Workshops with machine tools and polishing stations need a floor-standing six-axis robot arm. It lifts castings and machined parts from a table, loads them into a machine and holds them against a belt. Labour for this work is hard to find, and the parts are too heavy for a person to handle all shift. The arm works amid grinding dust and splashed coolant, often in two shifts. Its controller stands in a separate cabinet. After a night without power the arm must still know its position. It goes onto anchor plates already in the floor and takes standard grippers. About 400 a year will be built.

| Item | Target or limit |
|---|---|
| Payload | 20 kg, centre of mass up to 60 mm ahead of the tool face and 60 mm aside |
| Reach, base axis to tool face | 1,850 mm |
| Working area | full circle round the base, no blind sector |
| Forearm swing | at least 200° |
| Speed | three body axes at least 150°/s, three wrist axes at least 300°/s |
| Repeatability | ±0.1 mm |
| Mass | at most 300 kg |
| Supply | 400 V three-phase, 3 kW on average |
| Protection | IP54 |
| Runaway at full speed, three body axes | stopped mechanically; only small, renewable parts are spent |
| Position after power-off | kept |
| Floor | four M16 anchors on a 284 mm square |
| Tool face | ISO 9409-1-50-4-M6 |
| Works cost without controller | at most €9,000 |

## Design

**What the stretched arm asks of the shoulder**

I divide the reach first. The shoulder stands 180 mm ahead of the base axis, the upper arm is 780 mm, and the wrist centre lies 735 mm along and 90 mm above the elbow, which is 740 mm in a straight line. The hand adds 150 mm: 180 + 780 + 740 + 150 = 1,850 mm.

With the load's centre 60 mm past the tool face, 196 N acts 1.73 m from the shoulder, or 339 N m. I estimate the upper arm at 54 kg, the elbow at 28 kg and the forearm with wrist at 25 kg, centred near 0.35, 0.8 and 1.35 m. They add about 736 N m, so the shoulder holds about 1,075 N m at rest. A 980 N m reducer is too small, so I take a 1,250 N m unit. A balancer would allow the smaller one, but it is one more mechanism to buy and maintain.

The elbow could be driven from the shoulder through a parallel linkage, which would keep its motor off the arm. But a parallelogram folds flat within 180°, and the brief asks for 200°. The motor therefore sits at the elbow, and the joint swings from -75° to 160°.

**Torque and speed, axis by axis**

I count 75 % efficiency through cycloidal reducers and 65 % through strain-wave units.

- Axis 1: 11.9 N m × 129 × 0.75 = 1,150 N m, against a reducer rated 980. It carries inertia only, about 180 kg m² when stretched. The 2,450 N m peak would bring that to 195°/s in about 0.25 s; axis 4's output bearing asks for a slightly gentler start.
- Axis 2: 14.3 × 121 × 0.75 = 1,298 N m, for 1,075 at rest.
- Axis 3: 4.8 × 121 × 0.75 = 436 N m against a 412 N m unit, for about 330 at rest.
- Axis 4: 2.4 × 66.7 × 0.65 = 104 N m against a 76 N m unit, for about 46 at rest.
- Axis 5: 1.27 × 80 × 0.65 = 66 N m against a 63 N m unit, for about 46 at rest.
- Axis 6: 1.27 × 50 × 0.65 = 41 N m against a 25 N m unit, for 196 N × 0.06 m = 12 N m.

The speeds are 195, 175, 180, 360, 360 and 550°/s, and every motor stays below its limit; axis 5's comes nearest, at 4,800 of 5,000 rpm. The reducers bring their own output bearings. The shoulder's unit allows 5,400 N m of tilting, against 2,450 from axis 1's peak torque, so the upper arm is held on one side and needs no second support.

**Getting the cables through a full turn**

A motor on the base axis would be simplest, but it fills the middle, where the cables should rise. I set it 105 mm aside. A 31-tooth pinion drives a 109-tooth gear on the hollow input of a 36.75:1 reducer, and fourteen cables rise through a sleeve of 52 mm bore. The two gears have 0.16 mm of play at the 81.75 mm pitch radius. Divided by 36.75 and carried out to 1,850 mm, that is 0.1 mm, or ±0.05 of the ±0.1 allowed, before errors of centre distance and hardening. So I take hobbed and case-hardened teeth, subject to the repeatability test, and the cost aim rules out grinding them.

Torsion cable for 180° a metre lies 1.1 m free at axis 1 and 0.7 m at each of axes 2 and 3. The wrist's thin leads take 360° a metre and have 0.5 m at axis 4. Clamps with rubber inserts grip the leads, and two conduits carry them past the shoulder and elbow. A lithium cell behind a hatch in the base keeps the encoders' turn counts.

**Stops that may be spent**

A fixed post on the base would block about 17°: half of a 26 mm post plus half of the finger is 26 mm at 180 mm radius, on each side. I use a round lever that tilts 14° either way, so the axis reaches ±180°. In a runaway it bends from about 24 kN. I estimate that it absorbs 1.45 kJ, against 1.25 kJ from the arm, its load and the motor's rotor. At the shoulder, a block on the arm folds one of two mild-steel cups, estimated at 1.3 kJ in front and 1.0 at the rear, against 0.93. At the elbow, a steel block with two polyurethane buffers meets lugs on the housing.

**A light wrist**

A motor in the wrist head would put 1.7 kg at the end of the arm and take moving leads across axis 5. Instead, two equal 400 W motors lie in the forearm, 190 and 275 mm behind the wrist centre, and drive through toothed belts. Axis 6 goes on through a cross shaft and a pair of mitre gears. Tilting the wrist therefore also turns the flange, which the controller corrects.

**Iron below, aluminium beyond the elbow**

At 400 a year, patterns for sand casting pay and dies for housings of this size do not. Weldments would need many fitted plates and stress relief. The castings get about 1° of draft on most outer faces, 3 mm of machining stock, and cores for their hollows.

Base, turret and upper arm are ductile iron, about 2.4 times as stiff as aluminium in the same outline. The upper arm's waist is a box about 98 mm square with 9 mm walls. Beyond the elbow, weight decides. The shoulder has 175 N m in hand, and 14 kg more at 1.3 m would use it all. The elbow housing, forearm, wrist head and their cast covers are A356, used as cast.

Shafts, collar and flanges are turned steel, pulleys are turned aluminium, and thin flat plates are laser cut. Motors, reducers, bearings, seals, belts and mitre gears are bought. Flat gaskets are 1 mm thick and squeezed to 0.8; the grease joints have O-rings.

**Putting it together**

The turret is built on the bench with reducer 1 and lowered over the cable sleeve, whose tapered end leads the seal's lip on. It is bolted from below. Motor 1, drive 2 and the upper arm follow, then the elbow with its two drives, then the forearm with its wrist. The harness is drawn in after that with its plugs on, because its entries, clamps and conduits are split; the covers close the links after it. Four of the six plugs in the elbow belong to the wrist motors. Once these, one clamp and the earth wire are freed, the forearm comes off with its leads and the harness stays in place. The stop lever and cups are replaced singly.

**Check against the brief**

- Payload: met at rest on every axis. The output bearings of axes 1 and 4 carry about 1,300 and 250 N m of the 2,450 and 580 they allow, so I have the controller limit acceleration when the arm is stretched, to keep both within these figures. For the belt's push, axis 5 has 17 N m / 0.22 m = 77 N left at full payload; the buyer must still say what force polishing takes.
- Two shifts: life isn't shown. The reducers' hours must be worked out for a typical cycle, and the torsion cables tested.
- Reach: met, 1,850 mm.
- Working area: met, ±180°.
- Forearm swing: met, 235°. The controller stops short where two joints together would bring the wrist onto the turret or floor.
- Speed: met by calculation on five axes. Axis 2 is to be confirmed: 150°/s already needs 3,025 rpm at the reducer and 175°/s needs 3,530, so I order a unit for 3,600 rpm and the supplier must confirm it.
- Repeatability: to be tested.
- Mass: met. The nominal figure is 250 kg; my link estimates add up to nearly 260, of 300 allowed.
- Supply: the motors are for 400 V. The 3 kW average is to be tested, since a stretched lift at full speed briefly takes 1,075 N m × 3.05 rad/s / 0.75 = 4.4 kW.
- IP54: to be tested.
- Runaway: axes 1 and 2 rest on hand sums, which leave out the push of a drive that stays on, and need a crash test. With that push both miss: at peak torque it adds 13.6 kN × 60 mm = 0.8 kJ while the lever bends and 19.6 kN × 25 mm = 0.5 kJ while a cup folds, which makes 2.1 kJ against 1.45 and 1.4 against 1.3. The lever and the cups must be made stronger to take this, and the finger and the castings behind them recalculated for the higher force. Even the present lever's blow, 24 kN × 0.18 m = 4,320 N m, is harder than the 2,450 N m start that axis 4's output bearing can't take. That bearing and axis 1's, which a folding cup tilts hard, must be recalculated for both crashes, and larger units chosen if they fail. The rear cup has the least room: after about 20 mm of folding, which takes only 52 kN × 20 mm = 1.0 kJ, the upper arm meets the harness's clamp on the turret. So it must take 0.93 kJ + 19.6 kN × 20 mm = 1.3 kJ in that length, and fold at about 66 kN instead of 52. Axis 3 misses the target. At an estimated 32 kN the root of a lug yields locally, and the lug is part of the housing, so it must be inspected after such a crash. Steel cups that fold before the root of a lug starts to yield, with the drive's push counted in, must replace the elbow's buffers and go through the crash test too; their length may cost some of the 35° of swing to spare. The model below still has the old lever, cups and buffers, and all three hold up its release.
- Position after power-off: provided for by the cell, to be tested.
- Anchors and tool face: met, with four 18 mm holes on a 284 mm square and four M6 threads on a 50 mm circle. An air line for pneumatic grippers isn't in the model yet and must be added.
- Cost: not costed; quotes must be added up against the €9,000 before release. Sand castings, unground teeth on axis 1's gears, as-cast aluminium and shared wrist motors, pulleys and covers serve it.

design.py (build123d, millimetres) builds the pieces and their assembly, and ends with product, the parts list, where each made piece names the folder of its shop programs. Its other words: bodies: what moves as one, the first standing still; joins: how the copies of a body hold; joints: a tree, each at 0 in the pose drawn; stops: copies that meet at the end of a range; couples: gears, screws, belts and cables; followers: pushed along until they touch; cables: drawn only; order: each copy with the way it comes from, and how far; show: about six seconds of the product at work; stands: false if it is held, hung or bolted down; mounted: what a wall, door or bench holds; pushed: stays until it is moved on; yearly: how many are made in a year; spec: the ratings, loads, sizes and flows of such a product; drives: what moves each axis; tools: tool points with their payload. Part 1 of 5:

FILE: design.py
"""Six-axis industrial robot: 20 kg payload, 1850 mm reach at the flange. It looks along -x, with its motors on the -y side."""

import math
from collections import namedtuple
from functools import cache

from build123d import *


# ---------------------------------------------------------------- Skeleton
SHOULDER_X, SHOULDER_Z = -180, 510  # axis 2 from axis 1 and from the floor
ARM = 780  # axis 2 to axis 3
RISE = 90  # axis 3 to axis 4
FOREARM = 735  # axis 3 to the wrist centre
HAND = 150  # wrist centre to the flange face
LEAN = 18.5
SHOULDER_RANGE = (-155, 95)  # from upright, backward positive
ELBOW_RANGE = (-75, 160)  # from square to the upper arm, upward positive; folded down, the fork stops short of the shoulder's hub

X, Y, Z = Vector(1, 0, 0), Vector(0, 1, 0), Vector(0, 0, 1)


def clock(angle, radius=1):
    """A point in the arm's plane: the angle counts from straight up toward the rear."""
    return Vector(math.sin(math.radians(angle)), 0, math.cos(math.radians(angle))) * radius


def polar(angle, radius=1):
    return Vector(math.cos(math.radians(angle)), math.sin(math.radians(angle)), 0) * radius


SHOULDER = Vector(SHOULDER_X, 0, SHOULDER_Z)
ELBOW = SHOULDER + clock(LEAN, ARM)
WRIST = ELBOW + Vector(-FOREARM, 0, RISE)
ARM_AT = Plane(SHOULDER, x_dir=clock(LEAN), z_dir=clock(LEAN - 90)).location
ELBOW_AT, WRIST_AT = Pos(ELBOW), Pos(WRIST)

# ---------------------------------------------------------------- Shop standards
STOCK, DRAFT = 3, 1.2  # machining stock and draft of the castings
# Rough inside corners that are drawn sharp get the pattern maker's fillet of R3
PLAY, CASE_PLAY = 0.04, 0.08  # off a spigot, and off a reducer's case, in an H7 seat
GRIP = 0.01  # by which a ground journal is larger than its bearing's bore; the outer rings slide in H7 seats
GASKET, GASKET_GAP = 1, 0.8  # flat gaskets, as cut and as the screws squeeze them
PITCH = {3: 0.5, 4: 0.7, 5: 0.8, 6: 1, 8: 1.25, 10: 1.5, 12: 1.75}
CLEAR = {3: 3.4, 4: 4.5, 5: 5.5, 6: 6.6, 8: 9, 10: 11, 12: 13.5, 16: 18}
HEAD = {3: 5.5, 4: 7, 5: 8.5, 6: 10, 8: 13, 10: 16, 12: 18}  # ISO 4762
KEY = {3: 2.5, 4: 3, 5: 4, 6: 5, 8: 6, 10: 8, 12: 10}
KEYWAY = {12: (4, 2.5, 1.8), 14: (5, 3, 2.3), 19: (6, 3.5, 2.8), 22: (6, 3.5, 2.8)}  # DIN 6885: width, depth in shaft, in hub
CORD, GROOVE_W, GROOVE_DEPTH = 2, 3, 1.5  # O-rings and their grooves
DRILL_POINT, JIG_POINT = 0.182, 0.3  # length of a drill's point in diameters: 140 degrees on the mill, 118 in a jig
PLUG_D, PLUG_PITCH, PLUG_LENGTH, PLUG_SUNK, PORT_THREAD = 10, 1, 8, 2, 12  # the grease ports take taper plugs DIN 906, or a nipple
ZERO_W = 6  # the zero slots: a gauge of this thickness drops into the two marks of a joint only at its zero
# Split clamps DIN 3015-1 for the harness, with two M6 screws. Round loose leads each squeezes a rubber insert, which has a hole of every lead's own size
Clamp = namedtuple("Clamp", "bore length height pitch screw")
WIDE_CLAMP, LARGE_CLAMP, MIDDLE_CLAMP, SMALL_CLAMP = Clamp(50.8, 86, 66, 66, 65), Clamp(38, 71, 58, 52, 55), Clamp(32, 59, 42, 40, 40), Clamp(23, 50, 36, 33, 35)
CLAMP_W, CLAMP_SINK, INSERT_OVER = 30, 11, 0.05  # an insert is larger than the bore by this share
HATCH, HATCH_T, HATCH_MOUTH, HATCH_SCREWS = (94, 74), 3, (74, 60), (84, 64)  # in the far walls of the base's box and of the upper arm


def frame(way, point=(0, 0, 0), turn=0):
    """The plane at a point that looks along way."""
    across = Y if abs(way.X) > 0.99 else X - way * way.X
    return Plane(point, x_dir=across.rotate(Axis((0, 0, 0), way), turn), z_dir=way)


def on(way, point=(0, 0, 0), turn=0):
    return frame(way, point, turn).location


def ring_of(way, centre, circle, count, start=0):
    return [frame(way, centre).from_local_coords(polar(start + 360 * k / count, circle / 2)) for k in range(count)]


def corners(way, centre, width, height):
    return [frame(way, centre).from_local_coords((i * width / 2, j * height / 2)) for i, j in ((1, 1), (-1, 1), (-1, -1), (1, -1))]


# Machined features. "way" points out of the metal, "rise" is how far the rough metal may stand above the finished face.
Facing = namedtuple("Facing", "name way points size rise hollow", defaults=(2 * STOCK, 0))  # an open face; size: a diameter or (width, height)
Pocket = namedtuple("Pocket", "name way point size rise corner", defaults=(2 * STOCK, 10))  # a face with walls near it
Bore = namedtuple("Bore", "name way point d depth was fit lead", defaults=(0, False, 0))  # was: the hole that is there already
Groove = namedtuple("Groove", "name way point d")
BackFacing = namedtuple("BackFacing", "name way point d outer rise")  # the far side of a flange, out from diameter d
Trim = namedtuple("Trim", "name way point d outer depth start end")  # takes off what stands outside diameter d, between two angles
Tapped = namedtuple("Tapped", "name way points d depth through jig drilled fine", defaults=(False, False, 0, 0))  # fine: the pitch, if it is not the coarse one
Drilled = namedtuple("Drilled", "name way points d depth head rise", defaults=(0, 0))  # through; the points lie under the screw heads
Sink = namedtuple("Sink", "name way points d depth")  # blind, drilled in a jig
Reamed = namedtuple("Reamed", "name way points d depth through jig", defaults=(False, False))


def pitch_of(holes):
    return holes.fine or PITCH[holes.d]


def tap_drill(holes):
    return round(holes.d - pitch_of(holes) + 0.01, 1)


def drilled_depth(holes):
    return holes.depth + 0.6 if isinstance(holes, Reamed) else holes.drilled or holes.depth + 3 * pitch_of(holes)


def grease_port(way, points, length, jig=True):
    """Tapped at its mouth only, so that the plug's taper tightens in it and cannot pass."""
    return Tapped("grease port", way, points, PLUG_D, PORT_THREAD, jig=jig, drilled=length, fine=PLUG_PITCH)


def zero_slot(way, point, along, length, depth):
    size = (length, ZERO_W) if abs(frame(way).x_dir.dot(along)) > 0.5 else (ZERO_W, length)
    return Pocket("zero slot", way, point, size, depth, ZERO_W / 2 - 0.01)


def clamp_holes(clamp, way, point, across, depth, through=False, jig=False):
    return Tapped("clamp holes", way, [point + across * side * clamp.pitch / 2 for side in (1, -1)], 6, depth, through, jig)


def hatch_work(seat, wall):
    return {"seat": Pocket("hatch seat", Y, seat, (HATCH[0] + 10, HATCH[1] + 8)), "mouth": Pocket("hatch mouth", Y, seat - Y * wall, HATCH_MOUTH, wall, 5),
            "holes": Tapped("hatch holes", Y, corners(Y, seat, *HATCH_SCREWS), 4, 8)}


def spun(points):
    """A solid of revolution about z through (radius, z) points."""
    with BuildPart() as solid:
        with BuildSketch(Plane.XZ):
            Polygon(*points, align=None)
        revolve(axis=Axis.Z)
    return solid.part


def cutter(cut):
    """The room that one machined feature takes out."""
    if isinstance(cut, (Facing, Pocket)):
        with BuildPart() as room:
            with BuildSketch():
                if not isinstance(cut.size, tuple):
                    Circle(cut.size / 2)
                elif isinstance(cut, Pocket):
                    RectangleRounded(*cut.size, cut.corner)
                else:
                    Rectangle(*cut.size)
            extrude(amount=cut.rise)
        return room.part
    r = cut.d / 2
    if isinstance(cut, Bore):
        mouth = [(r + cut.lead, 0), (r, -cut.lead)] if cut.lead else [(r, 0)]
        return spun([(0, 0), *mouth, (r, -cut.depth), (0, -cut.depth)])
    if isinstance(cut, Groove):
        return spun([(r - GROOVE_W / 2, 0), (r + GROOVE_W / 2, 0), (r + GROOVE_W / 2, -GROOVE_DEPTH), (r - GROOVE_W / 2, -GROOVE_DEPTH)])
    if isinstance(cut, BackFacing):
        return spun([(r, 0), (cut.outer / 2, 0), (cut.outer / 2, -cut.rise), (r, -cut.rise)])
    if isinstance(cut, Trim):
        with BuildPart() as room:
            with BuildSketch(Plane.XZ.rotated((0, 0, cut.start))), Locations((r, -cut.depth)):
                Rectangle(cut.outer / 2 - r, cut.depth, align=Align.MIN)
            revolve(axis=Axis.Z, revolution_arc=cut.end - cut.start)
        return room.part
    if isinstance(cut, Sink) or isinstance(cut, Reamed) and cut.jig and not cut.through:
        return spun([(0, 0), (r, 0), (r, -cut.depth), (0, -cut.depth - JIG_POINT * cut.d)])
    if isinstance(cut, Drilled):
        mouth = [(0, cut.rise), (cut.head / 2, cut.rise), (cut.head / 2, 0)] if cut.head else [(0, 0)]
        return spun([*mouth, (r, 0), (r, -cut.depth), (0, -cut.depth)])
    if isinstance(cut, (Tapped, Reamed)) and cut.through:
        return spun([(0, 0), (r, 0), (r, -cut.depth), (0, -cut.depth)])
    core, deep = cut.d - 0.2 if isinstance(cut, Reamed) else tap_drill(cut), drilled_depth(cut)
    return spun([(0, 0), (r, 0), (r, -cut.depth), (core / 2, -cut.depth), (core / 2, -deep), (0, -deep - (JIG_POINT if cut.jig else DRILL_POINT) * core)])


def seats(cut, lift=0):
    """Where a feature stands, or the screws that go with it."""
    return [on(cut.way, Vector(point) + cut.way * lift) for point in getattr(cut, "points", None) or [cut.point]]


def machine(*cuts):
    """Cuts features, in their order, from the part that is being built."""
    for cut in cuts:
        with Locations(*seats(cut)):
            add(cutter(cut), mode=Mode.SUBTRACT)


def cast_piece(outside, rooms, work):
    with BuildPart() as piece:
        add(outside)
        add(rooms, mode=Mode.SUBTRACT)
        machine(*work)
    return piece.part


def drafted(sketch, up, down=0, draft=DRAFT):
    """A sketch on a parting plane, drawn out to both sides."""
    with BuildPart() as solid:
        for amount in filter(None, (up, -down)):
            extrude(sketch, amount=amount, taper=draft)
    return solid.part


def roof(ridge, way, pull):
    """Drafts a rough face that looks along way, to both sides of the parting."""
    for side in (1, -1):
        split(bisect_by=Plane(ridge, z_dir=-way - pull * side * math.tan(math.radians(DRAFT))))


def crowned(width, height, corner, draft=DRAFT):
    """A rounded rectangle whose sides lean in from its middle line, the parting."""
    w, h, lean = width / 2, height / 2, height / 2 * math.tan(math.radians(draft))
    with BuildSketch() as section:
        Polygon((w, 0), (w - lean, h), (lean - w, h), (-w, 0), (lean - w, -h), (w - lean, -h), align=None)
        fillet([v for v in section.vertices() if abs(v.Y) > 1], corner)
    return section.sketch


# A turned piece: steps (diameter, length) outside and inside from z = 0, edge chamfers, grooves (diameter, from, to),
# and a cone (diameter, length) that leads a seal's lip onto the last outside step, at its start (lead) or at its free end (tip).
Turned = namedtuple("Turned", "outside inside edge neck ring_groove lead tip", defaults=((), 0.5, None, None, None, None))


def length_of(steps):
    return sum(length for _, length in steps)


def contour(steps, edge, inside=False, lead=None, tip=None):
    """The (radius, z) line along steps, with every outward corner chamfered."""
    line, z, into = [], 0, 1 if inside else -1
    for k, (d, length) in enumerate(steps):
        ends = []
        for near, at, way in ((k - 1, z, 1), (k + 1, z + length, -1)):
            step = (steps[near][0] - d) * into / 2 if 0 <= near < len(steps) else 9
            size = min(edge if step > edge + (0.45 if inside else 0.85) else step, length / 3) if d else 0
            ends.append([(d / 2 + into * size, at), (d / 2, at + way * size)][::way] if size > 0.1 else [(d / 2, at)])
        if lead and k == len(steps) - 1:
            ends[0] = [(lead[0] / 2, z), (d / 2, z + lead[1])]
        if tip and k == len(steps) - 1:
            ends[1] = [(d / 2, z + length - tip[1]), (tip[0] / 2, z + length)]
        line += ends[0] + ends[1]
        z += length
    return line


def turned(shape):
    inner = contour(shape.inside or [(0, length_of(shape.outside))], shape.edge, inside=True)
    with BuildPart() as solid:
        with BuildSketch(Plane.XZ):
            Polygon(*contour(shape.outside, shape.edge, lead=shape.lead, tip=shape.tip), *inner[::-1], align=None)
            for groove, to in ((shape.neck, 500), (shape.ring_groove, 0)):
                if groove:
                    d, start, end = groove
                    with Locations(((d / 2 + to) / 2, (start + end) / 2)):
                        Rectangle(abs(to - d / 2), end - start, mode=Mode.SUBTRACT)
        revolve(axis=Axis.Z)
    return solid.part


def tube(outer, inner, start, end):
    return spun([(inner / 2, start), (outer / 2, start), (outer / 2, end), (inner / 2, end)])


def hub_keyway(bore, start, end):
    width, _, deep = KEYWAY[bore]
    with BuildPart() as room:
        with BuildSketch(Plane.XY.offset(start)):
            Rectangle(bore / 2 + deep, width, align=(Align.MIN, Align.CENTER))
        extrude(amount=end - start)
    return room.part


def key_seat(shaft, middle, length):
    """The pocket for a key in a shaft along z."""
    width, deep, _ = KEYWAY[shaft]
    return Pocket("keyway", X, Vector(shaft / 2 - deep, 0, middle), (width, length), deep, width / 2 - 0.01)


# ---------------------------------------------------------------- Bought drives
# AC servo motors with brake and absolute encoder. The flange face is z = 0, the shaft points to +z, the plugs are on +y.
Motor = namedtuple("Motor", "frame length flange pilot circle screw shaft reach end_screw outlet", defaults=(0,))
MAIN_MOTOR = Motor(130, 222, 12, 110, 145, 8, 22, 55, 8, 1)  # axis 2
WAIST_MOTOR = MAIN_MOTOR._replace(length=212, outlet=-1)  # axis 1: it is shorter, and its angle plugs look the other way
ELBOW_MOTOR = Motor(110, 200, 12, 95, 130, 8, 19, 50, 6)  # axis 3
ROLL_MOTOR = Motor(80, 155, 8, 70, 90, 5, 19, 35, 6)  # axis 4
WRIST_MOTOR = Motor(60, 140, 7, 50, 70, 4, 14, 28, 5)  # axes 5 and 6
MOTOR_PILOT = 3  # height of the pilot, and of the collar on the shaft

# Cycloidal reducers: the seat of the case's flange is z = 0, the output face looks to +z
Cycloid = namedtuple("Cycloid", "flange thick pilot back front carrier out discs circle screw out_circle out_screw hub cranks")
WAIST_GEAR = Cycloid(250, 22, 199, 26, 34, 160, 45, (-13, 20), 233, 10, 122, 12, 76, 58)  # hollow, 100C size
SHOULDER_GEAR = Cycloid(244, 25, 190, 14, 56, 160, 62, (11, 34), 226, 10, 120, 10, 40, 50)  # 1250 N m size
ELBOW_GEAR = Cycloid(190, 22, 160, 20, 48, 130, 56, (3, 30), 175, 8, 100, 10, 32, 40)  # 40E size
CASE_SCREWS = OUTPUT_PLACES = 12  # on the output one place takes the dowel
DOWEL, DOWEL_LENGTH = 10, 20
PIN_PLAY = 0.15  # the pilot centres a carrier and the screws drive it; its pin only clocks it for mastering, and has this room for the scatter of both holes

# Strain-wave units with crossed roller bearing: the flange lies behind z = 0, the output face looks to +z
Wave = namedtuple("Wave", "flange thick pilot back body front output out cup circle count out_circle out_screw hole dowel")
ROLL_GEAR = Wave(142, 22, 88, 14, 0, 0, 112, 13, 82, 132, 12, 100, 6, 46, 6)  # hollow, size 32
PITCH_GEAR = Wave(107, 10, 67, 3, 86, 22, 66, 26, 62, 96, 8, 42, 6, 20, 4)  # size 25
FLANGE_GEAR = Wave(93, 9, 56, 4, 72, 19, 58, 21, 50, 82, 8, 50, 4, 24, 4)  # size 20
WAVE_SCREW, WAVE_OUT_SCREWS, WAVE_OUT_START, WAVE_DOWEL_LENGTH = 5, 8, 22.5, 12


def motor_holes(motor, way, point, turn=0):
    return ring_of(way, point, motor.circle, 4, 45 + turn)


def wave_holes(unit, way, point):
    return ring_of(way, point, unit.circle, unit.count, 180 / unit.count)


def wave_dowel(unit, way, point, depth):
    """It clocks a link on the unit's output, between two of the screws."""
    return Reamed("clocking dowel hole", way, [point + frame(way).x_dir * unit.out_circle / 2], unit.dowel, depth)


def output_holes(gear, way, point, start=0):
    """The dowel's place, then the screws'."""
    places = ring_of(way, point, gear.out_circle, OUTPUT_PLACES, start)
    return places[:1], places[1:]


# ---------------------------------------------------------------- Base
FOOT, FOOT_T, FOOT_CORNER, FOOT_RELIEF, FOOT_PAD = 354, 25, 32, 5, 88
ANCHOR_SQUARE = 284  # four M16 anchors
BASE_PARTING, DECK_Z, DECK_UNDER = 18, 215, 190
CONE = [(166, FOOT_T), (156, 36), (143, 110), (134, DECK_Z + STOCK)]  # radius, z
CONE_WALL = 14
RIB_X, RIB_W = -179, 46
BOX_X, BOX_W, BOX_TOP, BOX_WALL = 242, 178, 160, 12
PANEL_X, PANEL_W, PANEL_TOP = 138, 186, 139
RIDGE_X, RIDGE, RIDGE_TOP = 206, (44, 164), 204
STOP_PAD_X, STOP_PAD, STOP_Z = 192, (76, 126), 210
BOX_MIDDLE, BOX_MOUTH = 89, (140, 104)
PLATE, PLATE_T, PLATE_SCREWS = (176, 138), 5, (158, 122)
FLOOR_D, FLOOR_T, FLOOR_Z, FLOOR_CIRCLE, FLOOR_SCREWS = 320, 3, FOOT_RELIEF + 2, 307, 8  # the plate that closes the underside
CARRIER_Z = DECK_Z - 4
SLEEVE_D, SLEEVE_BORE, SLEEVE_FLANGE, SLEEVE_FLANGE_T, SLEEVE_TOP = 60, 52, 88, 13, 342
SLEEVE_Z, SLEEVE_CIRCLE, SLEEVE_STEP = CARRIER_Z - SLEEVE_FLANGE_T - 0.5, 68, (76, 9)  # old grease gathers round the step on its way to the drain
DRAIN_ANGLE, DRAIN_R, DRAIN_Z = 75, 135.4, 203  # under reducer 1, between two of its bolts
WAIST_ZERO_Y = 129.5  # the floor of axis 1's zero slots
# Axis 1's stop is a round lever that stands in a cored pocket, on a pin through its foot. The turret's finger tilts it either way, so that the axis passes 180 degrees.
# Beyond that it bends over the pocket's knee, from 24 kN, where the drive's peak torque gives 14. It takes 1.45 kJ by the time it lies on the flare, with its end still 3 past
# the finger's lower edge; the stretched arm with 20 kg and the rotor bring 1.25 kJ at full speed. A bent lever is renewed
LEVER_PIVOT, LEVER_D, LEVER_FOOT, LEVER_TOP, LEVER_SWING = Vector(180, 0, 128), 26, 14, 265, 14
POCKET_W, POCKET_KNEE, POCKET_FLARE = LEVER_D + 1.6, 180, 42
PIVOT_D, PIVOT_LENGTH, PIVOT_BOSS = 12, 55, (64, 56, 26)  # the boss hangs in the box: length, width, and how far it reaches below the pin
STOP_BUFFER, STOP_BUFFER_STUD, STOP_BUFFER_AT = (30, 20), (8, 10), Vector(205, 37, STOP_Z)  # at each end of its free swing the lever leans on a buffer, which it brushes aside as it bends
BASE_CLAMP = Vector(98, -30, 124)  # on two posts under the deck
BATTERY_SEAT = Vector(190, 89.5, 86)


def plate_holes(way, centre):
    return corners(way, centre, *PLATE_SCREWS) + ring_of(way, centre, PLATE_SCREWS[1], 2, 90)


BASE_DOWEL = Reamed("dowel hole", Z, output_holes(WAIST_GEAR, Z, Z * CARRIER_Z)[0], DOWEL, DOWEL_LENGTH / 2)
WAIST_BOLTS = Drilled("carrier bolts", -Z, output_holes(WAIST_GEAR, Z, Z * (DECK_UNDER + 1.6))[1], CLEAR[12], CARRIER_Z - DECK_UNDER - 1.6, 20, 3)
SLEEVE_SCREWS = Drilled("sleeve screws", -Z, ring_of(-Z, Z * (DECK_UNDER + 2.5), SLEEVE_CIRCLE, 4, 45), CLEAR[4], SLEEVE_Z - DECK_UNDER - 2.5, 8, 4)
WAIST_OUT_RING = Groove("O-ring groove", Z, Z * CARRIER_Z, 98)
SLEEVE_RING = Groove("O-ring groove", Z, Z * SLEEVE_Z, 80)
FLOOR_RING = Groove("O-ring groove", -Z, Z * FLOOR_Z, 292)
STOP_BUFFER_HOLES = Tapped("buffer holes", Z, [STOP_BUFFER_AT, STOP_BUFFER_AT - Y * 2 * STOP_BUFFER_AT.Y], STOP_BUFFER_STUD[0], STOP_BUFFER_STUD[1] + 3)
PIVOT_HOLE = Reamed("lever pivot's hole", X, [LEVER_PIVOT + X * 30], PIVOT_D, PIVOT_LENGTH + 0.2, jig=True)
KEEPER_HOLE = Tapped("keeper's hole", X, [PIVOT_HOLE.points[0] - Y * 10.5], 4, 10, jig=True)  # a washer overlaps the pivot's end and keeps it in
BASE_DRAIN = grease_port(polar(DRAIN_ANGLE), [polar(DRAIN_ANGLE, DRAIN_R) + Z * DRAIN_Z], DRAIN_R - SLEEVE_FLANGE / 2 + 1)
BASE_CLAMP_HOLES = clamp_holes(WIDE_CLAMP, -Z, BASE_CLAMP, Y, 12, jig=True)
BATTERY_HATCH = hatch_work(BATTERY_SEAT, 21)
PLATE_HOLES = Tapped("connector plate holes", X, plate_holes(X, (BOX_X, 0, BOX_MIDDLE)), 5, 10, jig=True)
EARTH_HOLE = Tapped("earth screw hole", -Z, [Vector(84, 46, DECK_UNDER)], 6, 11, jig=True)
FLOOR_HOLES = Tapped("floor plate holes", -Z, ring_of(-Z, Z * FLOOR_Z, FLOOR_CIRCLE, FLOOR_SCREWS, 22.5), 5, 9)
BASE_TOOLING = Drilled("clamping holes", Z, corners(Z, Z * FOOT_T, 156, 324), CLEAR[6], FOOT_T - FOOT_RELIEF)
CONNECTOR_FACE = Facing("connector face", X, [Vector(BOX_X, 0, BOX_MIDDLE)], (PANEL_W + 6, BOX_TOP - BASE_PARTING + 6))
BASE_WORK = [
    Facing("sole", -Z, corners(-Z, (0, 0, 0), FOOT - FOOT_PAD, FOOT - FOOT_PAD), (FOOT_PAD + 6, FOOT_PAD + 6)),
    Bore("floor plate seat", -Z, Vector(), FLOOR_D + 2, FLOOR_Z, 270),
    FLOOR_RING,
    FLOOR_HOLES,
    WAIST_BOLTS,
    SLEEVE_SCREWS,
    Facing("deck", Z, [Z * DECK_Z], 2 * CONE[-1][0] + 6, hollow=WAIST_GEAR.carrier - 14),
    Facing("zero mark rib", Z, [Vector(RIB_X + 25, 0, DECK_Z)], (60, RIB_W + 4)),
    Pocket("stop pad", Z, Vector(STOP_PAD_X, 0, STOP_Z), (STOP_PAD[0] + 8, STOP_PAD[1] + 8)),
    Bore("carrier seat", Z, Z * (DECK_Z + STOCK), WAIST_GEAR.carrier - 2, DECK_Z + STOCK - CARRIER_Z - 1, 40),
    Bore("carrier pilot", Z, Z * DECK_Z, WAIST_GEAR.carrier, DECK_Z - CARRIER_Z, 40, True, 1),
    Bore("sleeve seat", Z, Z * CARRIER_Z, SLEEVE_FLANGE, CARRIER_Z - SLEEVE_Z, 40, True, 0.5),
    Bore("cable way", Z, Z * SLEEVE_Z, SLEEVE_BORE, SLEEVE_Z - DECK_UNDER + 1, 40),
    WAIST_OUT_RING,
    SLEEVE_RING,
    BASE_DOWEL,
    Drilled("anchor holes", Z, corners(Z, Z * (FOOT_T - 1.6), ANCHOR_SQUARE, ANCHOR_SQUARE), CLEAR[16], FOOT_T, 34, 3),
    STOP_BUFFER_HOLES,
    CONNECTOR_FACE,
    *BATTERY_HATCH.values(),
    zero_slot(Y, Vector(0, WAIST_ZERO_Y, DECK_Z - 8), Z, 26, 8),
    PLATE_HOLES,
    EARTH_HOLE,
    BASE_CLAMP_HOLES,
    BASE_DRAIN,
    PIVOT_HOLE,
    KEEPER_HOLE,
    Tapped("earth stud holes", -Y, [Vector(x, -STOP_PAD[1] / 2, 196) for x in (163, 176)], 6, 9, jig=True),
]


@cache
def base_outside():
    parting = Plane.XY.offset(BASE_PARTING)
    with BuildPart() as base:
        with BuildSketch(parting, mode=Mode.PRIVATE) as foot:
            RectangleRounded(FOOT, FOOT, FOOT_CORNER)
        add(drafted(foot.sketch, FOOT_T - BASE_PARTING, BASE_PARTING - FOOT_RELIEF, 3))
        fillet(base.edges().group_by(Axis.Z)[-1], 4)
        with BuildSketch(Plane.XY.offset(FOOT_RELIEF)):
            with GridLocations(FOOT - FOOT_PAD - 3, FOOT - FOOT_PAD - 3, 2, 2):
                RectangleRounded(FOOT_PAD, FOOT_PAD, FOOT_CORNER - 1)
        extrude(amount=-FOOT_RELIEF - STOCK, taper=3)
        with BuildPart():  # the cone, with the front rib blended into it
            with BuildSketch(Plane.XZ):
                with BuildLine():
                    flare = ThreePointArc(*CONE[1:])
                    Polyline(CONE[1], (CONE[1][0] + 3, BASE_PARTING), (0, BASE_PARTING), (0, CONE[-1][1]), CONE[-1])
                make_face()
            revolve(axis=Axis.Z)
            with BuildSketch(parting), Locations((RIB_X + 35, 0)):
                RectangleRounded(70, RIB_W, 5)
            extrude(amount=CONE[-1][1] - BASE_PARTING, taper=1.05)
            fillet([edge for edge in edges(Select.NEW) if edge.bounding_box().size.Z > 1], 5)
        with BuildSketch(Plane.XZ):  # its toe
            with BuildLine():
                TangentArc(CONE[1], CONE[0], tangent=-(flare % 0))
                Polyline(CONE[0], (0, FOOT_T), (0, CONE[1][1]), CONE[1])
            make_face()
        revolve(axis=Axis.Z)
        rear = BOX_X + STOCK + 2.5
        for x, size, top, corner in (((rear + 60) / 2, (rear - 60, BOX_W), BOX_TOP, 6), ((rear - 1 + PANEL_X) / 2, (rear - 1 - PANEL_X, PANEL_W), PANEL_TOP, 6)):
            with BuildPart():
                with BuildSketch(parting), Locations((x, 0)):
                    RectangleRounded(*size, corner)
                block = extrude(amount=top - BASE_PARTING, taper=1.05)
                fillet(block.edges().group_by(Axis.Z)[-1], 2)
            if top == BOX_TOP:
                fillet(base.edges(Select.NEW), 6)
        for x, size, top in ((RIDGE_X, RIDGE, RIDGE_TOP), (STOP_PAD_X, STOP_PAD, STOP_Z + STOCK)):
            with BuildPart():
                with BuildSketch(Plane.XY.offset(BOX_TOP - 2)), Locations((x, 0)):
                    RectangleRounded(size[0] + 1.6, size[1] + 1.6, 7)
                block = extrude(amount=top - BOX_TOP + 2, taper=DRAFT)
                fillet(block.edges().group_by(Axis.Z)[-1], 2.5)
            fillet(base.edges(Select.NEW), 3)
    return base.part


@cache
def base_room():
    # The core: the cone's inside, the box's inside, and the openings that carry it
    with BuildPart() as room:
        with BuildSketch(Plane.XZ) as half:
            Polygon((0, -30), (CONE[1][0] - CONE_WALL - 2, -30), *[(r - CONE_WALL, z) for r, z in CONE[1:3]], (CONE[3][0] - CONE_WALL + 1, DECK_UNDER),
                    (22, DECK_UNDER), (20, DECK_Z + 30), (0, DECK_Z + 30), align=None)
            fillet([v for v in half.vertices() if v.X > 100 and v.Y > 150], 12)
        revolve(axis=Axis.Z)
        with BuildPart():
            with Locations((BOX_X - 16, 0, BOX_MIDDLE)):
                box = Box(150, BOX_W - 2 * BOX_WALL - 4, BOX_TOP - BASE_PARTING - 2 * BOX_WALL, align=(Align.MAX, Align.CENTER, Align.CENTER))
            fillet(box.edges(), 6)
        with BuildPart(mode=Mode.SUBTRACT):  # the boss round the stop lever's foot
            with BuildSketch(frame(X, PIVOT_HOLE.points[0] - Z * PIVOT_BOSS[2])):
                RectangleRounded(PIVOT_BOSS[1], BOX_TOP - LEVER_PIVOT.Z + PIVOT_BOSS[2], 9, align=(Align.CENTER, Align.MIN))
            extrude(amount=-PIVOT_BOSS[0])
        with BuildSketch(frame(X, (BOX_X - 30, 0, BOX_MIDDLE))):
            RectangleRounded(*BOX_MOUTH, 10)
        extrude(amount=50)
        with Locations(*BASE_CLAMP_HOLES.points):
            Cone(9, 12, DECK_UNDER - BASE_CLAMP.Z + 1, align=(Align.CENTER, Align.CENTER, Align.MIN), mode=Mode.SUBTRACT)
    return room.part


def lever_pocket():
    """The second core. The pocket's ends lie along the lever a degree past its free swing, and flare above the knee."""
    lean, top = math.tan(math.radians(LEVER_SWING + 1)), STOP_Z + STOCK + 2
    waist = POCKET_W / 2
    knee = waist + (POCKET_KNEE - LEVER_PIVOT.Z) * lean
    mouth = knee + (STOP_Z - POCKET_KNEE) * math.tan(math.radians(POCKET_FLARE))
    half = [(waist + LEVER_FOOT * lean, LEVER_PIVOT.Z - LEVER_FOOT - 5), (waist, LEVER_PIVOT.Z), (knee, POCKET_KNEE), (mouth, STOP_Z), (mouth, top)]
    with BuildPart() as pocket:
        with BuildSketch(Plane.YZ.offset(LEVER_PIVOT.X)) as section:
            Polygon(*half, *[(-y, z) for y, z in half[::-1]], align=None)
            fillet([v for v in section.vertices() if v.Y == POCKET_KNEE], 40)
            fillet(section.vertices().group_by(Axis.Y)[0], 3)
        extrude(amount=POCKET_W / 2, both=True)
        with BuildSketch(Plane.XY.offset(top)), Locations((LEVER_PIVOT.X, 0)):  # its print
            Rectangle(POCKET_W, 2 * mouth)
        extrude(amount=20, taper=2)
    return pocket.part


def make_base():
    return cast_piece(base_outside(), [base_room(), lever_pocket()], [BASE_TOOLING, *BASE_WORK])


# ---------------------------------------------------------------- Turret
SKIRT_R, SKIRT_Z, RIM_R, RIM_Z, RIM_TOP = 132, DECK_Z + 3, 155, 268, 288
DRUM_R, DRUM_TOP = 137, 338
WAIST_SEAT = CARRIER_Z + WAIST_GEAR.out
GEAR_ROOM_R, GEAR_ROOM_TOP = 112, 321
MODULE, PINION_TEETH, WHEEL_TEETH, BACKLASH = 1.5, 31, 109, 0.08
MOTOR_1_ANGLE = -59
MOTOR_1 = polar(MOTOR_1_ANGLE, MODULE * (PINION_TEETH + WHEEL_TEETH) / 2)
COLUMN_R, COLUMN_TOP, COLUMN_BORE, COLUMN_CIRCLE = 46, 355, 62, 81
MOTOR_PLATE, MOTOR_PLATE_T = 132, 18
MOTOR_1_Z = COLUMN_TOP + MOTOR_PLATE_T
RING_R, RING_NEAR, RING_FAR = 130, -18, 35
BOSS_R, MOTOR_2_Y, SHOULDER_SEAT = 101, -40, 8
WALL_NEAR, WALL_FAR, WEB_NEAR = 4, 18, 10
POST_X, POST_TOP, POST_FAR = (-70, -30), 572, 29  # the post behind the ring
REAR_WALL = [(POST_X[0], 330), (POST_X[0], POST_TOP + STOCK), (POST_X[1], POST_TOP + STOCK), (POST_X[1], 520), (116, 402), (116, 330)]  # x, z
ARCH, ARCH_Z = (102, 108), 380
GUSSET_TOE, GUSSET_T, GUSSET_FLARE = (-165, 331), 13, -72
TAB_AHEAD, TAB_RISE, TAB_R, ZERO_PIN, ZERO_PIN_D = 7, 164, 14, 146, 8  # the tab on top of the ring; a pin through it finds the upper arm's block at zero
TAB_NEAR, TAB_FAR = 1, 15
TAB_X, TAB_Z = SHOULDER_X - TAB_AHEAD, SHOULDER_Z + TAB_RISE
RIM_LUGS, LUG_Z, LUG = ((-67, 156), (103, 143)), RIM_Z + 12, (32, 30)  # x, and how far they reach to each side
GREASE_PAD_X, GREASE_Z, GREASE_Y = -154, 301, (-6, -42)
FRONT_PAD_ANGLE, FRONT_PAD, FRONT_PAD_R = -153, (24, 22), 143
# The upper arm's block meets a cup of mild steel just past each end of its range. The saddle that carries the cups also ties the ring to the drum
# A cup bears the drive's peak torque, 20 kN, unharmed. It folds at about 52 kN and can take 1.3 kJ in 25. The stretched arm with 20 kg at full speed, its rotor and its fall
# bring 0.93 kJ, which is 18 of folding and 7.5 degrees; only the rotor's share of that force passes the reducer's teeth. A folded cup is renewed.
BLOCK_X, BLOCK_W, BLOCK_Y = (112, 167), 40, 56
STOP_R, STOP_Y, CRUSH_SEAT, CRUSH_GAP = 143, 75, 40, 1
CRUSH_D, CRUSH_WALL, CRUSH_FLOOR = 32, 2.25, 3
SADDLE_R, SADDLE_T, SADDLE_Y, SADDLE_REAR = RING_R + 3, 17, 96, -53
FINGER_X, FINGER_Z, FINGER_T, FINGER_FOOT, FINGER_DOWEL = -144, RIM_Z + 1, 20, (20, 92), 28
TURRET_CLAMP, TURRET_EARTH = Vector(0, 118, DRUM_TOP - 1), Vector(66, WALL_FAR - 2, 390)
SLEEVE_WAY, ENTRY_Z, ENTRY_D, ENTRY_T = SLEEVE_D + 3, SLEEVE_TOP + 2, 94, 9  # the cable entry over the sleeve
ENTRY_SCREWS = [polar(angle, ENTRY_D / 2 - 4) for angle in (100, 220, 340)]
WAIST_BEARING, BEARING_FLOAT = (70, 90, 10), 0.5  # 6814: the reducer's input stands on one and is steadied by a second, which floats
SLEEVE_SEAL, PINION_SEAL, SHOULDER_SEAL, ELBOW_SEAL = (SLEEVE_D, 75, 8), (55, 68, 8), (40, 55, 8), (32, 47, 7)
SLEEVE_SEAL_Z = GEAR_ROOM_TOP + WAIST_BEARING[2] + BEARING_FLOAT + 1
MOTOR_RECESS = MOTOR_PILOT + 2


def beside_arm(end, radius):
    """A point on the saddle's face, which lies parallel to the upper arm at that end of its range."""
    return SHOULDER + clock(end, radius) + clock(end + math.copysign(90, end), BLOCK_W / 2 + CRUSH_SEAT)


def cup_hole(end):
    way, lean = clock(end - math.copysign(90, end)), math.tan(math.radians(DRAFT))
    return Tapped("crush cup hole", (way + Y * lean).normalized(), [beside_arm(end, STOP_R) + (Y - way * lean) * STOP_Y], 8, 15, jig=True)


CRUSH_HOLES = [cup_hole(end) for end in SHOULDER_RANGE]
WAIST_CASE_HOLES = Tapped("reducer 1 holes", -Z, ring_of(-Z, Z * WAIST_SEAT, WAIST_GEAR.circle, CASE_SCREWS), 10, 21)
WAIST_CASE_RING = Groove("O-ring groove", -Z, Z * WAIST_SEAT, 210)
SHOULDER_CASE_RING = Groove("O-ring groove", Y, SHOULDER + Y * SHOULDER_SEAT, 202)
COLUMN_RING = Groove("O-ring groove", Z, MOTOR_1 + Z * COLUMN_TOP, 69)
FINGER_HOLES = Tapped("stop finger holes", -Z, [Vector(FINGER_X, y, FINGER_Z) for y in (-17, 17)], 10, 18)
FINGER_DOWELS = Reamed("stop finger dowels", -Z, [Vector(FINGER_X, y, FINGER_Z) for y in (-36, 36)], DOWEL, 16)
ENTRY_HOLES = Tapped("cable entry holes", Z, [p + Z * ENTRY_Z for p in ENTRY_SCREWS], 4, 8, jig=True)
TURRET_CLAMP_HOLES = clamp_holes(LARGE_CLAMP, Z, TURRET_CLAMP, X, 11)
RING_SCREWS = Drilled("reducer 2 screws", -Y, ring_of(-Y, SHOULDER + Y * (RING_NEAR + 1.6), SHOULDER_GEAR.circle, CASE_SCREWS), CLEAR[10], SHOULDER_SEAT - RING_NEAR, 18, 42)
MOTOR_2_HOLES = Tapped("motor 2 holes", -Y, motor_holes(MAIN_MOTOR, -Y, SHOULDER + Y * MOTOR_2_Y), 8, 15)
RING_PLUG = grease_port(-Y, [SHOULDER + Vector(0, MOTOR_2_Y, 86)], SHOULDER_SEAT - SHOULDER_GEAR.back - MOTOR_2_Y - 2, False)
FRONT_PLUGS = grease_port(-X, [Vector(GREASE_PAD_X, y, GREASE_Z) for y in GREASE_Y], 54)
COLUMN_PLUG = grease_port(-Y, [MOTOR_1 + Vector(0, -COLUMN_R - 4, 318)], COLUMN_R + 6 - COLUMN_BORE / 2)
# The robot is lifted on two legs, with axis 2 at 8 degrees forward and axis 3 folded down: its centre of mass then lies between and below the two points.
# One leg takes a shackle DIN 82101 A 0.6 in the tab, the other an eye bolt DIN 580 M12 in the post; each alone bears the whole weight.
SHACKLE_HOLE = Drilled("shackle hole", -Y, [Vector(TAB_X, -TAB_NEAR, TAB_Z)], 13, TAB_NEAR + TAB_FAR)
EYE_HOLE = Tapped("eye bolt hole", Z, [Vector(-47, (POST_FAR - WALL_NEAR) / 2, POST_TOP)], 12, 24, jig=True)
LUG_HOLES = Drilled("clamping holes", Z, [Vector(x, side * (reach - 10), LUG_Z + LUG[1] / 2) for x, reach in RIM_LUGS for side in (1, -1)], CLEAR[6], LUG[1])
PAD_WAY = clock(FRONT_PAD_ANGLE + 90)
PAD_HOLES = Tapped("front pad holes", PAD_WAY, [SHOULDER + clock(FRONT_PAD_ANGLE, FRONT_PAD_R + 3) + PAD_WAY * FRONT_PAD[0] / 2 + Y * y for y in (6, 30)], 6, 9, jig=True)
WALL_HOLES = Drilled("cable tie holes", -Y, [Vector(x, -WALL_NEAR - 1, z) for x, z in ((TAB_X, TAB_Z), (-10, 475), (22, 456), (70, 410), (92, 385), (70, 368))],
                     CLEAR[6], WALL_NEAR + WALL_FAR + 2)
TURRET_WORK = [
    Facing("skirt", -Z, [Z * SKIRT_Z], 2 * SKIRT_R + 8, hollow=230),
    Bore("room for the reducer's flange", -Z, Z * SKIRT_Z, WAIST_GEAR.flange + 2, WAIST_SEAT - SKIRT_Z, 186, lead=1),
    Bore("reducer 1 pilot", -Z, Z * WAIST_SEAT, WAIST_GEAR.pilot, RIM_TOP + 4 - WAIST_SEAT, 186, True, 1),
    Bore("bearing boss", -Z, Z * (GEAR_ROOM_TOP - STOCK - 1), 124, STOCK + 1, 50),
    Bore("bearing seat", -Z, Z * GEAR_ROOM_TOP, WAIST_BEARING[1], WAIST_BEARING[2] + BEARING_FLOAT, 50, True, 0.5),
    Bore("relief for the inner ring", -Z, Z * (SLEEVE_SEAL_Z - 1), WAIST_BEARING[1] - 6, 1, 50),
    Bore("seal seat", -Z, Z * SLEEVE_SEAL_Z, SLEEVE_SEAL[1], SLEEVE_SEAL[2], 50, True, 0.5),
    Bore("sleeve way", -Z, Z * (SLEEVE_SEAL_Z + SLEEVE_SEAL[2]), SLEEVE_WAY, 6, 50),
    WAIST_CASE_RING,
    WAIST_CASE_HOLES,
    Pocket("stop finger seat", -Z, Vector(FINGER_X - 9, 0, FINGER_Z), (FINGER_FOOT[0] + 20, FINGER_FOOT[1] + 20), corner=6),
    FINGER_HOLES,
    FINGER_DOWELS,
    Facing("ring", Y, [SHOULDER + Y * RING_FAR], 2 * RING_R + 1, hollow=225),
    Bore("room for the reducer's flange", Y, SHOULDER + Y * RING_FAR, SHOULDER_GEAR.flange + 2, RING_FAR - SHOULDER_SEAT, 178),
    Bore("reducer 2 pilot", Y, SHOULDER + Y * SHOULDER_SEAT, SHOULDER_GEAR.pilot, SHOULDER_GEAR.back + 3, 30, True, 1),
    SHOULDER_CASE_RING,
    Pocket("earth lug seat", Y, TURRET_EARTH, 18),
    Tapped("earth screw hole", Y, [TURRET_EARTH], 6, 11),
    zero_slot(Y, Vector(0, WAIST_ZERO_Y, SKIRT_Z + 8), Z, 26, 3),
    Pocket("motor 2 face", -Y, SHOULDER + Y * MOTOR_2_Y, 2 * BOSS_R),
    Bore("motor 2 pilot", -Y, SHOULDER + Y * MOTOR_2_Y, MAIN_MOTOR.pilot, MOTOR_RECESS, 30, True, 0.5),
    Bore("seal seat", -Y, SHOULDER + Y * (MOTOR_2_Y + MOTOR_RECESS), SHOULDER_SEAL[1], SHOULDER_SEAL[2] + 4, 30, True, 0.5),
    Bore("input way", -Y, SHOULDER + Y * (MOTOR_2_Y + MOTOR_RECESS + SHOULDER_SEAL[2] + 4), SHOULDER_SEAL[0] + 6, 15, 30),
    RING_SCREWS,
    MOTOR_2_HOLES,
    RING_PLUG,
    Reamed("zero pin hole", -Y, [Vector(TAB_X, -WALL_NEAR - 1, SHOULDER_Z + ZERO_PIN)], ZERO_PIN_D, WALL_NEAR + WALL_FAR + 2, True),
    Pocket("motor plate seat", Z, MOTOR_1 + Z * COLUMN_TOP, (MOTOR_PLATE + 68, MOTOR_PLATE + 2), 8, 40),
    Bore("pinion room", Z, MOTOR_1 + Z * COLUMN_TOP, COLUMN_BORE, COLUMN_TOP - 296, 0, True, 0.5),
    COLUMN_RING,
    Tapped("motor plate holes", Z, ring_of(Z, MOTOR_1 + Z * COLUMN_TOP, COLUMN_CIRCLE, 6), 5, 11),
    Pocket("clamp seat", Z, TURRET_CLAMP, (LARGE_CLAMP.length + 16, CLAMP_W + 8)),
    TURRET_CLAMP_HOLES,
    Pocket("eye bolt seat", Y, Vector(EYE_HOLE.points[0].X + 3, -WALL_NEAR - 2, POST_TOP + 7), (46, 14), WALL_NEAR + POST_FAR + 4, 5),
    EYE_HOLE,
    PAD_HOLES,
    ENTRY_HOLES,
    *CRUSH_HOLES,
    FRONT_PLUGS,
    COLUMN_PLUG,
]


def on_ring(angle, inset):
    spot = SHOULDER + clock(angle, RING_R - inset)
    return spot.X, spot.Z


def saddle(inner):
    front, rear = ([(p.X, p.Z) for p in (beside_arm(end, 90), beside_arm(end, STOP_R + CRUSH_D / 2 + 7))] for end in SHOULDER_RANGE)
    floor = GUSSET_TOE[1] - 1
    with BuildSketch(Plane.XZ) as outline:
        Polygon(*rear, (rear[1][0] - 2, rear[1][1] - 16), (SADDLE_REAR, 392), (SADDLE_REAR, floor), (GUSSET_TOE[0] - 3, floor), *front[::-1], align=None)
        fillet([v for v in outline.vertices() if v.X == SADDLE_REAR and v.Y > floor], 20)
        with Locations((SHOULDER_X, SHOULDER_Z)):
            Circle(inner, mode=Mode.SUBTRACT)
        with BuildSketch(mode=Mode.SUBTRACT) as cell:
            with Locations((SADDLE_REAR - SADDLE_T - 2, floor + SADDLE_T + 2)):
                Rectangle(72, 90, align=(Align.MAX, Align.MIN))
            with Locations((SHOULDER_X, SHOULDER_Z)):
                Circle(SADDLE_R + SADDLE_T, mode=Mode.SUBTRACT)
            fillet(cell.vertices(), 6)
    return outline.sketch

@cache
def turret_outside():
    side = Plane.XZ  # the parting; it looks to -y
    with BuildPart() as turret:
        with BuildSketch(side) as drum:
            Polygon((0, SKIRT_Z - STOCK), (SKIRT_R, SKIRT_Z - STOCK), (SKIRT_R, RIM_Z - 3), (RIM_R, RIM_Z), (RIM_R, RIM_TOP - 2), (DRUM_R, RIM_TOP + 2),
                    (DRUM_R - 7, DRUM_TOP - 1), (ENTRY_D / 2 + 4, ENTRY_Z + 0.5), (0, ENTRY_Z + 4), align=None)
            fillet([v for v in drum.vertices() if v.X == DRUM_R - 7], 14)
            fillet([v for v in drum.vertices() if v.X in (RIM_R, DRUM_R) or v.Y == RIM_Z - 3], 3)
        revolve(axis=Axis.Z)
        # Shoulder ring with the motor's boss
        with BuildSketch(Plane(SHOULDER)) as ring:
            Polygon((0, MOTOR_2_Y - STOCK), (BOSS_R - 1, MOTOR_2_Y - STOCK), (BOSS_R, RING_NEAR), (RING_R - 0.5, RING_NEAR), (RING_R, 0),
                    (RING_R - 1, RING_FAR + STOCK), (0, RING_FAR + STOCK), align=None)
            fillet([v for v in ring.vertices() if v.X == BOSS_R - 1], 10)
            fillet([v for v in ring.vertices() if v.Y == RING_NEAR], 3)
        revolve(axis=Axis(SHOULDER, Y))
        # Web under the ring, and the front gusset that flares out toward the drum
        with BuildSketch(side, mode=Mode.PRIVATE) as web:
            with BuildLine():
                front = ThreePointArc(on_ring(-104, 8), on_ring(-138, 4), (GUSSET_TOE[0] + 2, GUSSET_TOE[1] + 6))
                Polyline(front @ 1, (-60, GUSSET_TOE[1] + 4), (-60, SHOULDER_Z - 30), front @ 0)
            make_face()
        add(drafted(web.sketch, WEB_NEAR, WALL_FAR - 2))
        with BuildPart():
            add(drafted(web.sketch, 0, RING_FAR - 2))
            split(bisect_by=Plane((GUSSET_TOE[0] + 5, 0, 0), z_dir=-X))
        with BuildPart():
            with BuildSketch(side, mode=Mode.PRIVATE) as gusset:
                heel = (GUSSET_TOE[0] + 4, GUSSET_TOE[1] + GUSSET_T)
                with BuildLine():
                    ThreePointArc(on_ring(-104, 2), on_ring(-138, -2), GUSSET_TOE)
                    Polyline(GUSSET_TOE, (-100, GUSSET_TOE[1]), (-100, heel[1]), heel)
                    ThreePointArc(heel, on_ring(-138, GUSSET_T - 2), on_ring(-104, GUSSET_T))
                    Line(on_ring(-104, GUSSET_T), on_ring(-104, 2))
                make_face()
            add(drafted(gusset.sketch, -GUSSET_FLARE, RING_FAR - 1))
            split(bisect_by=Plane((0, RING_NEAR - 1, on_ring(-104, 0)[1] + 6), z_dir=(0, 2.4, -1)))
        # Rear wall with its cable arch and its post, and the tab on top of the ring
        with BuildSketch(side, mode=Mode.PRIVATE) as wall:
            Polygon(*REAR_WALL, align=None)
            fillet([v for v in wall.vertices() if v.X > POST_X[0] and DRUM_TOP < v.Y < POST_TOP], 9)
            with Locations((0, ARCH_Z)):
                RectangleRounded(*ARCH, 24, mode=Mode.SUBTRACT)
        add(drafted(wall.sketch, WALL_NEAR, WALL_FAR))
        with BuildSketch(side, mode=Mode.PRIVATE) as post:
            with Locations((POST_X[1], POST_TOP + STOCK)):
                Rectangle(POST_X[1] - POST_X[0], 46, align=Align.MAX)
            fillet(post.vertices().group_by(Axis.Y)[0], 9)
        add(drafted(post.sketch, 0, POST_FAR))
        with BuildSketch(side, mode=Mode.PRIVATE) as tab:
            with Locations((TAB_X, TAB_Z)):
                Circle(TAB_R)
                Polygon((-TAB_R + 0.5, 2), (-TAB_R - 5, -42), (TAB_R + 5, -42), (TAB_R - 0.5, 2), align=None)
        add(drafted(tab.sketch, TAB_NEAR, TAB_FAR))
        # Column under motor 1
        with BuildPart():
            with BuildSketch(Plane.XY.offset(RIM_TOP + 2)):
                with Locations(MOTOR_1):
                    Circle(COLUMN_R)
                    Polygon((-COLUMN_R, 0), (COLUMN_R, 0), (COLUMN_R + 3, -MOTOR_1.Y), (-COLUMN_R - 3, -MOTOR_1.Y), align=None)
            extrude(amount=COLUMN_TOP + 10 - RIM_TOP)
            split(bisect_by=Plane((0, 0, COLUMN_TOP + 5.5), z_dir=(0, 0.021, -1)))
            split(bisect_by=Plane((0, MOTOR_1.Y - COLUMN_R, RIM_TOP + 4), z_dir=(0, 0.1, 1)))
        with BuildSketch(frame(-Y, COLUMN_PLUG.points[0] + Y * 12)):
            Circle(12)
        extrude(amount=12, taper=5)
        # Lugs on the rim, the pads for the grease plugs, the stop finger and the harness's clamp
        for x, reach in RIM_LUGS:
            with BuildSketch(side, mode=Mode.PRIVATE) as lug:
                with Locations((x, LUG_Z)):
                    RectangleRounded(*LUG, 7)
            add(drafted(lug.sketch, reach, reach))
        with BuildSketch(side, mode=Mode.PRIVATE) as pad:
            with Locations((GREASE_PAD_X + 19.5, GREASE_Z)):
                RectangleRounded(39, 30, 4)
        add(drafted(pad.sketch, 11 - GREASE_Y[1], 11 + GREASE_Y[0] + 8))
        with BuildSketch(side, mode=Mode.PRIVATE) as pad:
            with Locations((FINGER_X + 8, FINGER_Z + 11.5)):
                RectangleRounded(FINGER_FOOT[0] + 22, 29, 4)
        add(drafted(pad.sketch, FINGER_FOOT[1] / 2 + 3, FINGER_FOOT[1] / 2 + 3))
        with BuildSketch(side, mode=Mode.PRIVATE) as pad:
            with Locations((TURRET_CLAMP.X, TURRET_CLAMP.Z - 7)):
                RectangleRounded(LARGE_CLAMP.length + 15, 28, 5)
        add(drafted(pad.sketch, 0, TURRET_CLAMP.Y + CLAMP_W / 2))
        # The pad under the ring's front
        for radius, size, reach in ((FRONT_PAD_R, FRONT_PAD, BLOCK_Y - 3), (RING_R + 2, (FRONT_PAD[0] + 3, 14), RING_FAR - 2)):
            spot = SHOULDER + clock(FRONT_PAD_ANGLE, radius)
            with BuildSketch(side, mode=Mode.PRIVATE) as pad:
                with Locations((spot.X, spot.Z)):
                    RectangleRounded(*size, 4, rotation=-FRONT_PAD_ANGLE)
            add(drafted(pad.sketch, 6, reach))
        # The saddle: a closed frame on the far side, from the ring down to the drum
        for inner, reach in ((SADDLE_R, SADDLE_Y), (RING_R - 4, RING_FAR - 2)):
            add(drafted(saddle(inner), 0, reach))
    return turret.part


@cache
def turret_rooms():
    # Two cores: the gear room of axis 1 with the cable entry's seat, and the hollow of the shoulder ring
    seat, pilot = WAIST_GEAR.flange / 2 - STOCK, WAIST_GEAR.pilot / 2 - STOCK
    drum = spun([(0, SKIRT_Z - 45), (seat, SKIRT_Z - 35), (seat, WAIST_SEAT - STOCK), (pilot, WAIST_SEAT - STOCK), (pilot, RIM_TOP + 2), (GEAR_ROOM_R, RIM_TOP + 6),
                 (GEAR_ROOM_R, GEAR_ROOM_TOP - 8), (GEAR_ROOM_R - 6, GEAR_ROOM_TOP - 2), (64, GEAR_ROOM_TOP + 1), (58, GEAR_ROOM_TOP - STOCK),
                 (26, GEAR_ROOM_TOP - STOCK), (26, ENTRY_Z), (ENTRY_D / 2 + 2, ENTRY_Z), (ENTRY_D / 2 + 2, COLUMN_TOP + 10), (0, COLUMN_TOP + 27)])
    seat, pilot, floor = SHOULDER_GEAR.flange / 2 - STOCK, SHOULDER_GEAR.pilot / 2 - STOCK, SHOULDER_SEAT - SHOULDER_GEAR.back
    ring = spun([(0, MOTOR_2_Y - 25), (16, MOTOR_2_Y - 25), (18, floor), (pilot - 1, floor), (pilot, SHOULDER_SEAT + STOCK), (seat, SHOULDER_SEAT + STOCK),
                 (seat, RING_FAR + STOCK), (seat - 2, RING_FAR + 28), (0, RING_FAR + 28)])
    return drum, on(Y, SHOULDER) * ring


def make_turret():
    return cast_piece(turret_outside(), turret_rooms(), [WALL_HOLES, LUG_HOLES, *TURRET_WORK, SHACKLE_HOLE])


# ---------------------------------------------------------------- Upper arm: x runs from axis 2 to axis 3, z points forward
SHANK = [(-50, 76, 116, 156), (20, 92, 150, 200), (110, 98, 184, 166), (200, 98, 196, 133), (290, 98, 197, 113), (380, 98, 197, 101), (470, 98, 196, 98),
         (560, 97, 194, 103), (650, 96, 191, 113), (740, 95, 184, 138)]  # x, near y, far y, width
SHANK_CORNER, SHANK_WALL = 15, 9
HUB_R, HUB_NEAR, HUB_WIDEST, HUB_END_R, HUB_COVER_Y = 125, RING_FAR + 2, 50, 86, 141
TOP_HUB_R, TOP_NEAR, TOP_COVER_Y = 92, 98, 182
HUB_ROOM_R, HUB_COVER_D, HUB_COVER_CIRCLE, HUB_COVER_T, HUB_WEB = 70.5, 164, 153, 6, 20
GREASE_ROOM, HUB_RING = (48, 11), 72  # in the middle of each hub; its O-ring lies inside the bolts
HUB_PORT_ANGLE, HUB_PORT_Y, HUB_PORT_R = 165, 8.5, 121  # a port runs from each grease room to the hub's rear, between two bolts
ARM_PAD_X, ARM_PAD, ARM_PAD_Y = 503, (22, 88), 201
ARM_SEAT, ARM_CLAMP = Vector(380, 200, 0), Vector(366, 123, 0)  # a hatch, and under it two posts for the harness's clamp
SHOULDER_OUT = SHOULDER_SEAT + SHOULDER_GEAR.out
ELBOW_SEAT = 46
ELBOW_OUT = ELBOW_SEAT + ELBOW_GEAR.out
ARC_R, ARC_OFFSET, ARC_SCREWS = 120, -9, 32  # the elbow's stop, and its angle from the arm's middle line
ARC_AT = Plane(Vector(ARM, TOP_NEAR, 0), x_dir=clock(ARC_OFFSET), z_dir=-Y).location * Pos(0, ARC_R)
ARC_HOLES = [Vector(x, 0, 0) for x in (-ARC_SCREWS / 2, ARC_SCREWS / 2)]
ARC_DOWEL, ARC_DOWEL_LENGTH = Reamed("elbow stop dowel", -Y, [ARC_AT.position], 12, 12, jig=True), 24  # it takes the blow, between the two screws
TOP = X * ARM


def hub_work(gear, centre, out, near, cover, start, radius):
    """The features that both ends of the arm have: a pilot for the reducer's carrier, its bolts, and a seat for the cover."""
    dowel, _ = output_holes(gear, -Y, centre + Y * out, start)
    _, bolts = output_holes(gear, -Y, centre + Y * (out + HUB_WEB), start)
    return {"pilot": Bore("carrier pilot", -Y, centre + Y * near, gear.carrier, out - near, GREASE_ROOM[0], True, 1),
            "ring": Groove("O-ring groove", -Y, centre + Y * out, HUB_RING),
            "dowel": Reamed("dowel hole", -Y, dowel, DOWEL, DOWEL_LENGTH / 2, jig=True),
            "seat": Bore("cover seat", Y, centre + Y * (cover + 42), HUB_COVER_D + 2, 42, 2 * HUB_ROOM_R - 10),
            "bolts": Drilled("carrier bolts", Y, bolts, CLEAR[gear.out_screw], HUB_WEB, 18, 3),
            "plug": grease_port(clock(HUB_PORT_ANGLE), [centre + clock(HUB_PORT_ANGLE, radius) + Y * (out + HUB_PORT_Y)], radius - GREASE_ROOM[0] / 2 + 2),
            "cover": Tapped("cover holes", Y, ring_of(Y, centre + Y * cover, HUB_COVER_CIRCLE, 4, 45), 5, 9)}


LOW_HUB = hub_work(SHOULDER_GEAR, Vector(), SHOULDER_OUT, SHOULDER_OUT - 4, HUB_COVER_Y, 0, HUB_PORT_R)
TOP_HUB = hub_work(ELBOW_GEAR, TOP, ELBOW_OUT, TOP_NEAR, TOP_COVER_Y, 180, TOP_HUB_R)
ARM_HATCH = hatch_work(ARM_SEAT, 20)
# Each dowel can be driven out from behind. Four bolt holes of each hub are sunk, for the screws that hold the casting while its faces are cut
KNOCK_OUTS = Drilled("knock-out holes", Y, [hub["dowel"].points[0] + Y * (HUB_WEB + STOCK) for hub in (LOW_HUB, TOP_HUB)], CLEAR[6], HUB_WEB + 11)
ARM_SINKS = Sink("clamping sinks", -Y, [p - Y * (HUB_WEB + 8) for hub in (LOW_HUB, TOP_HUB) for p in hub["bolts"].points[1::3]], 16, 14)
ARM_CLAMP_HOLES = clamp_holes(MIDDLE_CLAMP, Y, ARM_CLAMP, Z, 12, jig=True)
ARM_EARTH = Tapped("earth screw hole", Y, [ARM_CLAMP + (38, 0, 18)], 6, 11, jig=True)
ARM_WORK = [
    Facing("shoulder face", -Y, [Y * HUB_NEAR], 2 * HUB_R + 4, hollow=SHOULDER_GEAR.pilot - 6),
    Bore("room for the reducer", -Y, Y * HUB_NEAR, SHOULDER_GEAR.pilot + 4, SHOULDER_OUT - 4 - HUB_NEAR, GREASE_ROOM[0], lead=1),
    Facing("elbow face", -Y, [TOP + Y * TOP_NEAR], 2 * (ARC_R + 40), 8, GREASE_ROOM[0]),
    *LOW_HUB.values(),
    *TOP_HUB.values(),
    Tapped("elbow stop holes", -Y, [(ARC_AT * Pos(p)).position for p in ARC_HOLES], 8, 13),
    ARC_DOWEL,
    Reamed("zero pin hole", -Y, [Vector(ZERO_PIN, BLOCK_Y, TAB_AHEAD)], ZERO_PIN_D, 12, jig=True),
    zero_slot(-Y, TOP + Vector(TOP_HUB_R - 4, TOP_NEAR + 3, 0), X, 24, 3),
    Tapped("equipment holes", Y, [Vector(ARM_PAD_X, ARM_PAD_Y, z) for z in (-26, 26)], 6, 8, jig=True),
    *ARM_HATCH.values(),
    ARM_CLAMP_HOLES,
    ARM_EARTH,
]


def shank(rows, corner):
    with BuildPart() as solid:
        for x, near, far, width in rows:
            with BuildSketch(frame(X, (x, (near + far) / 2, 0))):
                add(crowned(far - near, width, corner))
        loft()
    return solid.part


@cache
def arm_outside():
    with BuildPart() as arm:
        with BuildSketch() as hub:
            with BuildLine():
                Polyline((HUB_END_R, HUB_COVER_Y + STOCK), (HUB_END_R - 2, HUB_COVER_Y + 2 * STOCK), (0, HUB_COVER_Y + 2 * STOCK), (0, HUB_NEAR - 2 * STOCK), (HUB_R, HUB_NEAR - 2 * STOCK), (HUB_R, HUB_WIDEST))
                TangentArc((HUB_R, HUB_WIDEST), (HUB_END_R, HUB_COVER_Y + STOCK), tangent=(-0.2, 1))
            make_face()
        revolve(axis=Axis.Y)
        roof(Y * (HUB_NEAR - STOCK - 1.5), -Y, Z)
        roof(Y * (HUB_COVER_Y + STOCK + 1), Y, Z)
        add(shank(SHANK, SHANK_CORNER))
        fillet(arm.edges(Select.NEW), 10)
        with BuildSketch(frame(LOW_HUB["plug"].way, LOW_HUB["plug"].points[0])):
            Circle(PLUG_D)
        extrude(amount=-12, taper=-20)
        with BuildSketch(Plane(TOP), mode=Mode.PRIVATE) as hub:
            Polygon((0, TOP_NEAR - 2 * STOCK), (TOP_HUB_R, TOP_NEAR - 2 * STOCK), (TOP_HUB_R, TOP_COVER_Y + 10), (0, TOP_COVER_Y + 10), align=None)
            fillet(hub.vertices().group_by(Axis.X)[-1].sort_by(Axis.Y)[-1], 5)
        with BuildPart():
            revolve(hub.sketch, axis=Axis(TOP, Y))
            roof(Y * (TOP_NEAR - STOCK - 1), -Y, Z)
            roof(Y * (TOP_COVER_Y + STOCK + 6), Y, Z)
        with BuildSketch(mode=Mode.PRIVATE) as block:
            with Locations((BLOCK_X[0], BLOCK_Y)):
                RectangleRounded(BLOCK_X[1] - BLOCK_X[0], 50, 5, align=Align.MIN)
        add(drafted(block.sketch, BLOCK_W / 2, BLOCK_W / 2))
        for x, top, (length, width) in ((ARM_PAD_X, ARM_PAD_Y, ARM_PAD), (ARM_SEAT.X, ARM_SEAT.Y + STOCK, (HATCH[0] + 2, HATCH[1] + 1))):
            with BuildSketch(mode=Mode.PRIVATE) as pad:
                with Locations((x, top - 10)):
                    RectangleRounded(length, 20, 5)
            add(drafted(pad.sketch, width / 2, width / 2))
    return arm.part
